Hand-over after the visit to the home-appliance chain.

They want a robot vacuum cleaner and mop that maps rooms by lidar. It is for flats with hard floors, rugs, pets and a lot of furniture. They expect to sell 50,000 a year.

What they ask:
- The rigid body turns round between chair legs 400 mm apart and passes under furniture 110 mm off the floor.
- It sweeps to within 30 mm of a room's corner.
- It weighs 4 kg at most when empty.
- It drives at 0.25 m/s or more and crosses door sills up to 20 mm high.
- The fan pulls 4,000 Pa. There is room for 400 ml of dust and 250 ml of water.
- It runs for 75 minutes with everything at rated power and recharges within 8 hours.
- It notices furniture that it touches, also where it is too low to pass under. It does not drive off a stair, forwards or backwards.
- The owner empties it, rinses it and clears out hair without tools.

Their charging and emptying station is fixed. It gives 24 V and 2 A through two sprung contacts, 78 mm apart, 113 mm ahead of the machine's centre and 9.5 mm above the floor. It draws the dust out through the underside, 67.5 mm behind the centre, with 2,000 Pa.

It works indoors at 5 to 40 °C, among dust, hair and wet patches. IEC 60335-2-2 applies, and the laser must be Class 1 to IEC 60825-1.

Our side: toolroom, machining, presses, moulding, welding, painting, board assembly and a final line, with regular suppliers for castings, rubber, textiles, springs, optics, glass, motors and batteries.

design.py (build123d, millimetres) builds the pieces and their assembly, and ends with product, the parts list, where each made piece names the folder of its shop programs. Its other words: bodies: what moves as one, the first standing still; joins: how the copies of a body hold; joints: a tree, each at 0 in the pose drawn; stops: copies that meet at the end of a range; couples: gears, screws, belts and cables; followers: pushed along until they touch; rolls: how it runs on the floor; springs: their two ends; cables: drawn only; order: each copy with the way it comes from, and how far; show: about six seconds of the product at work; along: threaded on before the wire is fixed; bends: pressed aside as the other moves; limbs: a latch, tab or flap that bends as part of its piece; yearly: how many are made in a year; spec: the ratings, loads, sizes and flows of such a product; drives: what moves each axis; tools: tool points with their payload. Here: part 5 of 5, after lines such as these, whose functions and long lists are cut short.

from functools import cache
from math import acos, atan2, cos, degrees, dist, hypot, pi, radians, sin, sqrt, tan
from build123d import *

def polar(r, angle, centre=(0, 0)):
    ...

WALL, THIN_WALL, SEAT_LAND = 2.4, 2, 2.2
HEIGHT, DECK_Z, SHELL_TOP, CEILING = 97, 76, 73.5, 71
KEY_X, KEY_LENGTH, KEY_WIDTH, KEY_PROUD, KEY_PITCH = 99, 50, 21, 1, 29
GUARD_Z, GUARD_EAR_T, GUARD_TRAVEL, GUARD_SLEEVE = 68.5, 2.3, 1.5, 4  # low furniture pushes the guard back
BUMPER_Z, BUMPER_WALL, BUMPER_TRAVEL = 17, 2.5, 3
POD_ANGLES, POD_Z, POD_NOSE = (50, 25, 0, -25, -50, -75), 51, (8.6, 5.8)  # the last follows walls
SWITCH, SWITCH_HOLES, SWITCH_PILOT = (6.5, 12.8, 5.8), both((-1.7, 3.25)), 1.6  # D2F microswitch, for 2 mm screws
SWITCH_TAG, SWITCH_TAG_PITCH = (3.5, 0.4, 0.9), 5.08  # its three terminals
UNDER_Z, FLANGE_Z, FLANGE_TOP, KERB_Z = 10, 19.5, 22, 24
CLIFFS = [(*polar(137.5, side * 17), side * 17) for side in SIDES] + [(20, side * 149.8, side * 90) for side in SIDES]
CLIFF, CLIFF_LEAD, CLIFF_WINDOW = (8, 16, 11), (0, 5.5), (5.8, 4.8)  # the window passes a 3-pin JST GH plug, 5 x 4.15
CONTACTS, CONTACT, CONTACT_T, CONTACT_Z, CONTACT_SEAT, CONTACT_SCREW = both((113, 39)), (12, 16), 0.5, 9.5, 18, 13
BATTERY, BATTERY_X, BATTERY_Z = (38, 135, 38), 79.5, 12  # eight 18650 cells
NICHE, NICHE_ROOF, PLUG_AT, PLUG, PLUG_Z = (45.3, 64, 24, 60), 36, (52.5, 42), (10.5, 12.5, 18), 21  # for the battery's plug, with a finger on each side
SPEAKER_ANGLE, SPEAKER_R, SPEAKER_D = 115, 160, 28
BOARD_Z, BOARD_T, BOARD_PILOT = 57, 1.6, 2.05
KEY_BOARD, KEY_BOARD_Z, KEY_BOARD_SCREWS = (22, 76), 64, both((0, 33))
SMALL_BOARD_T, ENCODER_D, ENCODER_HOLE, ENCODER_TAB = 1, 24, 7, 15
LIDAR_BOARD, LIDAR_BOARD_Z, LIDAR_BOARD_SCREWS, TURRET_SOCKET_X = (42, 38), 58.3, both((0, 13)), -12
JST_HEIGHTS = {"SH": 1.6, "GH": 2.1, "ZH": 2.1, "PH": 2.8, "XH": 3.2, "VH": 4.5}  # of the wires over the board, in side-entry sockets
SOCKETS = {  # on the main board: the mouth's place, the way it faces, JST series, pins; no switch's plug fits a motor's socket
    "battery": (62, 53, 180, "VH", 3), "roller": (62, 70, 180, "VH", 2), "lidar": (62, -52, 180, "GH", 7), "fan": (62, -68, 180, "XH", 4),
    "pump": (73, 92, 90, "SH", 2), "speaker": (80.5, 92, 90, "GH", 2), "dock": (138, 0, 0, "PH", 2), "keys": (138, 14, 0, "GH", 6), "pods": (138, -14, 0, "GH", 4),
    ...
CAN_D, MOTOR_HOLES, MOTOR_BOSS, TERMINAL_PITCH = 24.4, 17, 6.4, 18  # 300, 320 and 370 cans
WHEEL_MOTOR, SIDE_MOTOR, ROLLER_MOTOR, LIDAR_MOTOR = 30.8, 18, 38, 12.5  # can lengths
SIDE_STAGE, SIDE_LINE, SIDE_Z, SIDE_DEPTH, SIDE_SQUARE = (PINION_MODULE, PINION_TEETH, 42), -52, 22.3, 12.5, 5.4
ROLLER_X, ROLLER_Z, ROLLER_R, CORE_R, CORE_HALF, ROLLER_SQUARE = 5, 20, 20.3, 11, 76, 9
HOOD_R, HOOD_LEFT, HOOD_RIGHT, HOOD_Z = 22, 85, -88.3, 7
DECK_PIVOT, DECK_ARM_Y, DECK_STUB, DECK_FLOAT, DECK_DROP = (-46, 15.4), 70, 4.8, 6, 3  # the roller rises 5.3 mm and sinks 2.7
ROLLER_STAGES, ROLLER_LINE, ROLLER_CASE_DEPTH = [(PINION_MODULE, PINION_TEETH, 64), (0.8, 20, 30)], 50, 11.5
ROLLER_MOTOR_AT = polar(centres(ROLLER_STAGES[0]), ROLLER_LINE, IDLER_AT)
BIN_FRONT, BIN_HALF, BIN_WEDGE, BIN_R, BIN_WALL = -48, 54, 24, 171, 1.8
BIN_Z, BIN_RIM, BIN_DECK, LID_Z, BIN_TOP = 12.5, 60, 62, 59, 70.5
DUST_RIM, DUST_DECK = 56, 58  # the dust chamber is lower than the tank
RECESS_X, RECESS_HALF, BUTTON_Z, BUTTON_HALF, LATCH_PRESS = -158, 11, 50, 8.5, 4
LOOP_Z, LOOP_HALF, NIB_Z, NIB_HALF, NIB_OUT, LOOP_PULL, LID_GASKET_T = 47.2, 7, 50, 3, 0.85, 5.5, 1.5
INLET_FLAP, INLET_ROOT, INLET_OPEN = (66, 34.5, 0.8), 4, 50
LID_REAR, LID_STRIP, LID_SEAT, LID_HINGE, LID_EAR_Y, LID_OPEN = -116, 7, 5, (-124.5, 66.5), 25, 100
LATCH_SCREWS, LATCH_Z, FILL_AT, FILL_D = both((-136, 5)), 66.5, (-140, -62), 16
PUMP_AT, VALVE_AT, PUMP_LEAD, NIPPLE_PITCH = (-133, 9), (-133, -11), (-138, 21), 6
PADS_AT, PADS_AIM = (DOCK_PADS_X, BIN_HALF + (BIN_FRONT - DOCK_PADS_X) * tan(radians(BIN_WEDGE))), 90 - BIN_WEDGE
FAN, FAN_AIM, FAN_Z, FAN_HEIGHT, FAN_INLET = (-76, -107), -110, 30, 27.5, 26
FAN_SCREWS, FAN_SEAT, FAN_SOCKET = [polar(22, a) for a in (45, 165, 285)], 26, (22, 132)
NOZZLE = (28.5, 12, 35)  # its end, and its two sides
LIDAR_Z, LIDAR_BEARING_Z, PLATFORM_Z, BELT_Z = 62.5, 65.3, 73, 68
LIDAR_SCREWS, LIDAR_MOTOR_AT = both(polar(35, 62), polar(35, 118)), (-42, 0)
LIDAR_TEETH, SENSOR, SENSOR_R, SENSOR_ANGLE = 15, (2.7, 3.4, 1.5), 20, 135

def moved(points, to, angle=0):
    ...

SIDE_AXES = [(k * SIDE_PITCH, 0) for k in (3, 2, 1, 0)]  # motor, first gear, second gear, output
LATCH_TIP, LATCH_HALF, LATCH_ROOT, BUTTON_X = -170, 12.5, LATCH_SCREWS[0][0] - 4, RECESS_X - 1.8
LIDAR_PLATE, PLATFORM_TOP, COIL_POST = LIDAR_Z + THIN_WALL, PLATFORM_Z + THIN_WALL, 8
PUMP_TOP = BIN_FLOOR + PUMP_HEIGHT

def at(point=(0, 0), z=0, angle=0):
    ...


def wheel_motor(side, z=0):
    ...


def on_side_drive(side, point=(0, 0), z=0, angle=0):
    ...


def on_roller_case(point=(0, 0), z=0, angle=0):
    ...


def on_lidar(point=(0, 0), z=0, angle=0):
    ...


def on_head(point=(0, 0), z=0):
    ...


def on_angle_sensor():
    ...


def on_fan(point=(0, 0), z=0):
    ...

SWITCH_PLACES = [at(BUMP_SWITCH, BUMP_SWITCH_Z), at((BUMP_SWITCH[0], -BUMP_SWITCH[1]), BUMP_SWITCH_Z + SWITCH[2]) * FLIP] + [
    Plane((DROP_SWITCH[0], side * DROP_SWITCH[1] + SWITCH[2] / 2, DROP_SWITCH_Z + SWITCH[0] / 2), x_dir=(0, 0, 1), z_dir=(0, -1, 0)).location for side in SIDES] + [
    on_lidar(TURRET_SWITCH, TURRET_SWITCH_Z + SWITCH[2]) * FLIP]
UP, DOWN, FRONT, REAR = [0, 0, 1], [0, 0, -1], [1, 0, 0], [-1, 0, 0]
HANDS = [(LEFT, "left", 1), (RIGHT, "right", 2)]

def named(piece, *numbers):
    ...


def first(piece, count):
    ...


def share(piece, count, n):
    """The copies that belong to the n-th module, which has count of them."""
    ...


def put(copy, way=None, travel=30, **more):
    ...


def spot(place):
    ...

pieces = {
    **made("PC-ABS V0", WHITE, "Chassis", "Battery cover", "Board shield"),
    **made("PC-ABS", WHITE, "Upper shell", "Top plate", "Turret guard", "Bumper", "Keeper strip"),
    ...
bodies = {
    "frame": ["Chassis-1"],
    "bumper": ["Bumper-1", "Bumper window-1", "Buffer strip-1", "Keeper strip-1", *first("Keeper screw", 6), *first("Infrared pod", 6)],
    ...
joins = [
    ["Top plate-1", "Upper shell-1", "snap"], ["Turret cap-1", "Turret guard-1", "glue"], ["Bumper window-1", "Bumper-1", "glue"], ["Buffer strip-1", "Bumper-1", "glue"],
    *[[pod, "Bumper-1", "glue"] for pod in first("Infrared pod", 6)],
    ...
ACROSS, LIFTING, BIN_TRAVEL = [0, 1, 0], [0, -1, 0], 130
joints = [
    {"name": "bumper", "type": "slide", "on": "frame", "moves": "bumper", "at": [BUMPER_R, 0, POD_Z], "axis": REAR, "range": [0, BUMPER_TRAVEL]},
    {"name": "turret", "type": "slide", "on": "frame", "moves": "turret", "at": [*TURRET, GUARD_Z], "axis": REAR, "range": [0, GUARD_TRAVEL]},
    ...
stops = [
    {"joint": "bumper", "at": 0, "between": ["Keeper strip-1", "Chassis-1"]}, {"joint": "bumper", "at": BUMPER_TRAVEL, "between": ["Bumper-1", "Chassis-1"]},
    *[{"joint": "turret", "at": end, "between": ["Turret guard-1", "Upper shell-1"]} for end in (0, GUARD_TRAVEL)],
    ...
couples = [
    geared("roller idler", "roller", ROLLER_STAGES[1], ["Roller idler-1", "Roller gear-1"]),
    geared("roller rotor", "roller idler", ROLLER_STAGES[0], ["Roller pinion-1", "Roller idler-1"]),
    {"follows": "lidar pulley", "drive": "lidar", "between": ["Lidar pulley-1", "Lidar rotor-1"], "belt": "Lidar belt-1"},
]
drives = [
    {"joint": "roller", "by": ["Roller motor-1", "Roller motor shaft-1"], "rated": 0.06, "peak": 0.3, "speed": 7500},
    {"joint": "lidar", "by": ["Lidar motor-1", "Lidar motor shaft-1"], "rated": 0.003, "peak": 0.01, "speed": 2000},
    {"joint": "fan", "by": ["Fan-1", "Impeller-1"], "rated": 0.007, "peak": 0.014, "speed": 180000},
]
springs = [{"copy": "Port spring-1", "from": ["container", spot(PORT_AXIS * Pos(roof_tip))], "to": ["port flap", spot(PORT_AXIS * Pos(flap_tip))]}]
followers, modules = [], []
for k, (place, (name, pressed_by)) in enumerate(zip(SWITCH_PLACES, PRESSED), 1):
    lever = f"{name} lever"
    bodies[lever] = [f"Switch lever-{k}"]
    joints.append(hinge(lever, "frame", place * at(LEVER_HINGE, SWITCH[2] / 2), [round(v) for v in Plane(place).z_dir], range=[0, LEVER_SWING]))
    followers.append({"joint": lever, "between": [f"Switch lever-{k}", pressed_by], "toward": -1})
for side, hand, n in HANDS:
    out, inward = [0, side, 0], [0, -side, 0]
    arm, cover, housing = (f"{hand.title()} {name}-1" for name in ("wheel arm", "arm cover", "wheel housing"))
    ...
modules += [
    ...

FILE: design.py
    {"group": "mop", "steps": [put("Mop holder-1"), put("Mop cloth-1", DOWN)]},
]

order = modules + [
    put("Chassis-1"), put(first("Charging contact", 2), UP, 70), put(first("Contact screw", 4), UP), put(first("Cliff sensor", 4), DOWN), put(first("Sensor screw", 4), UP),
    *[put([f"Microswitch-{k}", f"Switch lever-{k}"], UP, 70) for k in range(1, 5)], put(first("Switch screw", 4), UP),
    put("@caster", DOWN, 45), put("Battery connector-1", DOWN, 40), put(share("Connector screw", 2, 1), DOWN), put("Contact pins-1", UP), put(share("Connector screw", 2, 2), UP),
    put(["@left wheel module", "@right wheel module"], UP, 80), put(["Left wheel housing-1", "Right wheel housing-1"], UP, 60), put(first("Housing screw", 6), UP),
    put(first("Wheel spring", 2), UP), put("@deck", UP, 80), put(first("Pivot cap", 2), UP, 60), put(first("Pivot cap screw", 4), UP),
    put(["@left side drive", "@right side drive"], UP, 70), put(first("Side drive screw", 4), UP),
    put("Bumper leaf-1", UP), put(first("Leaf screw", 2), UP), put(["Speaker-1", "Silencer-1"], UP, 60),
    put(["Fan-1", "Impeller-1"], UP, 60), put(first("Fan screw", 3), DOWN), put("Fan gasket-1", UP), put("@duct", UP), put(first("Duct screw", 2), UP),
    put("Main board-1", UP), put(first("Board screw", 4), UP), put("Board shield-1", UP), put("@shell", UP, 60), put(first("Shell screw", 8), DOWN, 45),
    put("@lidar", UP, 40), put(first("Lidar screw", 4), UP), put("Turret guard-1", UP), put(first("Turret screw", 4), UP), put("Turret cap-1", UP),
    put(first("Turret spring", 2), UP), put(["Microswitch-5", "Switch lever-5"], UP), put(named("Switch screw", 5, 6), UP),
    put("Keypad-1", UP), put("Top plate-1", UP), put("@bumper", FRONT, 200), put("Keeper strip-1", DOWN), put(first("Keeper screw", 6), DOWN),
    put("Battery-1", DOWN, 50), put("Battery cover-1", DOWN), put(first("Battery screw", 2), DOWN), put(first("Felt seal", 2), DOWN),
    put(["@left side brush", "@right side brush"], DOWN), put(first("Brush screw", 2), DOWN), put("@container", REAR, BIN_TRAVEL), put("@mop", DOWN),
]

WIRE, BEND_RADIUS = 1, 3.6  # a single core; bends are in diameters
POLES = ((1, "red"), (-1, "black"))


def cable(d, colour, corners, body="frame", end=None):
    """It runs through corners, each rounded; its last straight moves with the body named in end."""
    points = [Vector(c) for c in corners]
    ways = [(b - a).normalized() for a, b in zip(points, points[1:])]
    through = [(points[0], ways[0])]
    for corner, before, after in zip(points[1:], ways, ways[1:]):
        reach = BEND_RADIUS * d * tan(radians(before.get_angle(after)) / 2)
        through += [(corner - before * reach, before), (corner + after * reach, after)]
    rows = [[body, [round(v, 2) for v in p], [round(v, 3) for v in way]] for p, way in (*through, (points[-1], ways[-1]))]
    if end:
        rows[-1][0] = rows[-2][0] = end
    return {"d": d, "finish": f"{colour} rubber", "through": rows}


def twin(corners, body="frame", end=None, d=WIRE):
    """Two leads side by side, out and back."""
    # The thin signal cores that run with them, and the JST plug in each socket, are left undrawn
    points = [Vector(c) for c in corners]
    ways = [(b - a).normalized() for a, b in zip(points, points[1:])]
    aside = (ways[0].cross(Vector(0, 0, 1)) if abs(ways[0].Z) < 0.9 else Vector(1, 0, 0)).normalized() * (d / 2 + 0.05)
    shifts = [aside]
    for before, after in zip(ways, ways[1:]):
        mitre = (before + after).normalized()
        shifts.append(aside - before * aside.dot(mitre) / before.dot(mitre))
        aside -= mitre * 2 * aside.dot(mitre)
    return [cable(d, colour, [p + shift * pole for p, shift in zip(points, [*shifts, aside])], body, end) for pole, colour in POLES]


def socket(name, reach=8, aside=0):
    """The mouth of a socket on the main board, and a corner in front of it."""
    x, y, angle, series, _ = SOCKETS[name]
    return [path_on(at((x, y), BOARD_Z + BOARD_T + JST_HEIGHTS[series], angle), (r, aside, 0))[0] for r in (0, reach)]


def path_on(place, *points):
    return [tuple((place * Pos(p)).position) for p in points]


def switch_tag(k, pole, back=0):
    """A point on the common (pole 1) or the normally open terminal of a microswitch."""
    return path_on(SWITCH_PLACES[k], (back - SWITCH[0] / 2 - SWITCH_TAG[0] + 1, -SWITCH_TAG_PITCH * (pole > 0), SWITCH[2] / 2))[0]


# Rails
#   14.8 V, 4.3 A at the rated loads with the brushed motors' losses, and 8.6 A with every drive at its peak: from the battery, which protects itself and has a thermistor, through its 10 A connector,
#     the 10 A "battery" socket, a 10 A fuse and the main switch. The power key turns that switch on, and the processor holds it; off, the robot draws under 0.1 mA
#   24 V, 2 A: from the station over the charging contacts and the "dock" socket, into the BQ24610 charger (16.8 V, 1 A) and the 5 V converter;
#     the charger runs without the processor, and wakes a flat pack
#   5 V, 1.5 A: step-down converter on the main board, fed from battery or station, for the navigation module, lidar, pump and speaker
#   3.3 V, 0.3 A: regulator on the main board, for processor, gyroscope, keys and sensors
# Loads and inputs, each on the socket of its name
#   wheel motors, 1 A peak: a DRV8870 bridge each; four more cores in the same plug serve the encoder
#   roller motor, 3.3 A peak on a 10 A plug; side brush motors, 0.3 A: a MOSFET each, with a diode across the load and a shunt by which the processor cuts a stalled one
#   fan, 1.9 A: its own driver; four cores for supply, speed demand and tacho
#   pump: a MOSFET, over two spring pins which meet the container's pads; its winding also tells the processor that the container is in
#   lidar: seven cores to the lidar board, which switches its motor, drives the sending coil through a series capacitor, receives the ranger's infrared data
#     and passes on the turret's switch; the receiving coil feeds the ranger, and the ranger the angle sensor
#   bump, turret and drop switches, cliff sensors, infrared pods, keys: inputs of the processor; a drop switch or the power key stops all drives
KEY_WIRES_Z, LIDAR_WIRES_Z = KEY_BOARD_Z + BOARD_T + JST_HEIGHTS["GH"], LIDAR_BOARD_Z - SMALL_BOARD_T - JST_HEIGHTS["GH"]
TURRET_WIRES_RISE = JST_HEIGHTS["GH"] - JST_HEIGHTS["SH"]
on_pads, on_speaker = at(PADS_AT, DUST_DECK + 3.5, PADS_AIM), at(polar(SPEAKER_R, SPEAKER_ANGLE), 40, SPEAKER_ANGLE)
PACK_LEAD_X, PACK_LEAD_Z = BATTERY_X - BATTERY[0] / 2 + 1.4, BATTERY_Z + 1.1

cables = [
    *twin([*socket("battery", SOCKETS["battery"][0] - PLUG_AT[0]), (*PLUG_AT, 46), (*PLUG_AT, PLUG_Z + PLUG[2])], d=2),
    # The pack's lead is 100 mm long, so it is plugged with the pack outside, and then lies along the pack's lower corner
    *twin([(PACK_LEAD_X + 2.4, -50, PACK_LEAD_Z), (PACK_LEAD_X, -46, PACK_LEAD_Z), (PACK_LEAD_X, NICHE[2] + 2, PACK_LEAD_Z), (*PLUG_AT, PACK_LEAD_Z), (*PLUG_AT, PLUG_Z)], d=2),
    *twin([*socket("fan", 7), (40, -80, 62), (-36, -80, 62), (-37, -90, 40), *path_on(on_fan(z=FAN_Z - 2) * Rot(Z=FAN_SOCKET[1]), (40, 0, 0), (FAN_SOCKET[0], 0, 0))]),
    # The leads of lidar, keys and pods have a loop: each is plugged while its module is still 100 mm from its place
    *twin([*socket("lidar", 8), (54, -52, 46.5), (54, 26, 46.5), (44, 26, 48), (42, 8, 50), *path_on(on_lidar(z=LIDAR_WIRES_Z), (27.5, 0, 0), (LIDAR_BOARD[0] / 2, 0, 0))]),
    *twin([*socket("keys", 5), (142.5, 28, 67), (141.5, 54, 67.5), (151, 54, 67.5), (158, 28, 67.5), (158, 0, KEY_WIRES_Z), (KEY_X + KEY_BOARD[0] / 2, 0, KEY_WIRES_Z)]),
    *twin([*socket("pods", 5), (142.5, -28, 67), (141, -60, 67.5), (131, -84, 67.5), (140, -86, 67.5), (156.5, -45, 67.5), (163, -14, 67), (165, 0, 65), (165, 0, POD_Z + 5.5)], end="bumper"),
    *twin([*socket("speaker", 14), (55, 101.5, 68), (-52, 101.5, 68), (-57, 128, 62), *path_on(on_speaker, (-14, 0, 0), (-2.5, 0, 0))]),
    *twin([*socket("pump", 8), (55, 99, 68), (-74, 99, 68), *path_on(on_pads, (18, 0, 0), (8, 0, 0))], d=0.8),
    *twin([(PUMP_AT[0] + 4.5, PUMP_AT[1], PUMP_TOP), (PUMP_AT[0] + 4.5, PUMP_AT[1], 47), (PUMP_AT[0] + 4.5, 19, 50), (*PUMP_LEAD, 54), (*PUMP_LEAD, 67.5),
           *path_on(on_pads, (-3, 44, 4), (-3, 22, 0), (-3, 7, 0))], "container"),
    *twin(path_on(on_angle_sensor(), (0, 0, SENSOR[2]), (0, 0, 5), (-3.8, 0, 5), (-3.8, 0, 2.8)), "lidar", d=0.4),
    # The infrared pods are chained along the bumper
    *[{"d": WIRE, "finish": f"{colour} rubber", "through": [["bumper", [*polar(166, a), POD_Z + pole * 0.6], [*polar(1, a + 90), 0]] for a in (start + 2.8, stop - 2.8)]}
      for stop, start in zip(POD_ANGLES, POD_ANGLES[1:]) for pole, colour in POLES],
]
for pole, colour in POLES:
    terminal = (0, pole * TERMINAL_PITCH / 2)
    tab = path_on(on_roller_case(ROLLER_MOTOR_AT, -ROLLER_MOTOR - 2.2, ROLLER_LINE + 90), (*terminal, 0))[0]
    x, y, z = switch_tag(4, pole)
    cables += [
        cable(1.2, colour, [*socket("dock", 8, pole), (146, pole, 48), (114, pole, 48), (109, pole * 53, 48), (109, pole * 53, CONTACT_SEAT + CONTACT_T)]),
        cable(1.5, colour, [*socket("roller", 5, pole), (42, 76 - pole, 62), (18, 64 - pole, 66 + pole), (8, tab[1], tab[2] / 2 + 28), tab], end="deck"),
        cable(WIRE, colour, path_on(on_lidar(), (-LIDAR_BOARD[0] / 2, pole * 0.6, LIDAR_WIRES_Z), (-25, pole * 0.6, LIDAR_WIRES_Z), (-26, terminal[1], 47.8),
                                    (LIDAR_MOTOR_AT[0], terminal[1], 47.8))),
        cable(0.6, colour, [*path_on(on_lidar(z=LIDAR_WIRES_Z), *[(TURRET_SOCKET_X + dx + pole * 0.6, LIDAR_BOARD[1] / 2 + dy, TURRET_WIRES_RISE) for dx, dy in ((0, 0), (0, 2.6 + pole * 0.35))],
                                     (-44, 21.6 + pole * 0.35, 0), (-53.5, 21 + pole * 0.35, 4.2 - pole * 0.4)), (x, y, 59.4 - pole * 0.4), (x, y, z)]),
        cable(0.5, colour, path_on(on_lidar(), (6.3, pole * 0.4, LIDAR_BOARD_Z), (6.3, pole * 0.4, LIDAR_PLATE + 1.5))),
        cable(0.5, colour, path_on(on_head(), (-8.4, pole * 0.4, PLATFORM_TOP), (-8.4, pole * 0.4, PLATFORM_Z - 2)), "lidar"),
    ]
    for side, hand, n in HANDS:
        tip = path_on(on_side_drive(side, (SIDE_AXES[0][0] + terminal[1], 0), SIDE_DEPTH + THIN_WALL + SIDE_MOTOR + 3), (0, 0, 6), (0, 0, 0))
        bump, drop = switch_tag(n - 1, pole), switch_tag(n + 1, pole, 0.6)
        cables += [
            cable(WIRE, colour, [*socket(f"{hand} brush", 4, -side * pole * 0.6), *tip]),
            cable(WIRE, colour, [*socket(f"{hand} bump", 6, -side * pole * 0.6), (126, side * (79 - pole * 0.6), 62), (*bump[:2], 58), bump]),
            cable(WIRE, colour, [*socket(f"{hand} drop", 8, -side * pole * 0.6), (86, side * 100, 46 + pole), (66 + pole * 0.6, side * 94, 42 + pole), (66 + pole * 0.6, side * (87 + pole * 0.6), 24),
                                 (drop[0], side * (85.5 + pole * 0.6), drop[2]), drop]),
        ]
for (side, hand, _), front, beside in zip(HANDS, CLIFFS[:2], CLIFFS[2:]):
    (fx, fy), (sx, sy) = (moved([CLIFF_LEAD], c[:2], c[2])[0] for c in (front, beside))
    encoder = wheel_motor(side, -WHEEL_MOTOR - 1.2 - SMALL_BOARD_T - JST_HEIGHTS["GH"])
    cables += [
        *twin([*socket(f"{hand} wheel", 7), (44, side * 80, 69), *path_on(encoder, (ENCODER_TAB + 16, 0, 0), (ENCODER_TAB, 0, 0))], end=f"{hand} arm"),
        *twin([*socket(f"{hand} front cliff", 8), (146, side * 45, 46), (fx, fy, 42), (fx, fy, FLANGE_TOP)]),
        *twin([*socket(f"{hand} side cliff", 9), (86, side * 118, 46), (81, side * 141, 42), (71, side * 147.5, 36), (sx, sy, 34), (sx, sy, FLANGE_TOP)]),
    ]

product = {
    "name": "Robot vacuum cleaner and mop with lidar",
    "yearly": 50000,
    "pieces": pieces, "bodies": bodies, "joins": joins, "joints": joints, "stops": stops, "couples": couples, "drives": drives, "springs": springs, "followers": followers,
    "limbs": [
        {"name": "latch", "of": "Container latch-1", "box": [[LATCH_TIP - 1, -LATCH_HALF - 1, BUTTON_Z - 1], [LATCH_ROOT, LATCH_HALF + 1, DECK_Z]],
         "at": [LATCH_ROOT, 0, LATCH_Z + 1], "axis": LIFTING, "range": [0, LATCH_PRESS]},
        {"name": "lid loop", "of": "Container lid-1", "box": [[BIN_FRONT - 1, -LOOP_HALF - 1, LOOP_Z - 1], [BIN_FRONT + 3, LOOP_HALF + 1, LID_Z - 0.1]],
         "at": [BIN_FRONT + 0.6, 0, LID_Z - 0.1], "axis": LIFTING, "range": [0, LOOP_PULL]},
        {"name": "inlet flap", "of": "Inlet flap-1", "box": [[BIN_FRONT - 5, -INLET_FLAP[0], BIN_Z], [BIN_FRONT, INLET_FLAP[0], DUST_RIM - INLET_ROOT - 0.5]],
         "at": [BIN_FRONT - BIN_WALL - 0.5, 0, DUST_RIM - INLET_ROOT - 0.5], "axis": ACROSS, "range": [0, INLET_OPEN]},
    ],
    "tools": [{"on": "Container-1", "at": [-127, 0, 35], "payload_kg": 0.35}],  # 250 ml of water and about 100 g of dust
    "bends": [["Bumper leaf-1", "Bumper-1"], ["Throat seal-1", "Container-1"]],
    "rolls": {"along": FRONT, "wheels": [["left wheel", "Tyre-1"], ["right wheel", "Tyre-2"], ["caster roller", "Caster roller-1"]]},
    "cables": cables,
    "order": order,
    "show": [
        {"move": {"lidar": 720, "fan": 1440, "roller": 720, "left brush": 360, "right brush": 360}, "seconds": 1, "steady": True},
        {"move": {"roll": 400, "lidar": 2160, "fan": 4320, "roller": 2160, "left brush": 1440, "right brush": 1440}, "seconds": 2, "steady": True},
        {"move": {"bumper": BUMPER_TRAVEL, "turret": GUARD_TRAVEL, "deck": DECK_FLOAT / 2, "lidar": 2340}, "seconds": 0.3},
        {"move": {"roll": 200, "bumper": 0, "turret": 0, "deck": 0, "lidar": 3240, "fan": 6480, "roller": 3240, "left brush": 2160, "right brush": 2160}, "seconds": 1.2},
        {"move": {"latch": LATCH_PRESS}, "seconds": 0.2},
        {"move": {"container": BIN_TRAVEL}, "seconds": 0.8},
        {"move": {"lid loop": LOOP_PULL}, "seconds": 0.2},
        {"move": {"lid": LID_OPEN}, "seconds": 0.6},
    ],
    "spec": {
        "size": [None, None, HEIGHT], "volts": 14.8, "watts": 52,
        "grams": 3200,
        "flows": [{"of": "air", "bar": 0.04, "in": [ROLLER_X - 8, 0, HOOD_Z + 1], "out": spot(on_fan((NOZZLE[0] - 2.5, sum(NOZZLE[1:]) / 2), FAN_Z + FAN_HEIGHT / 2)),
                   "open": {"inlet flap": INLET_OPEN}, "bore": 5}],
    },
}
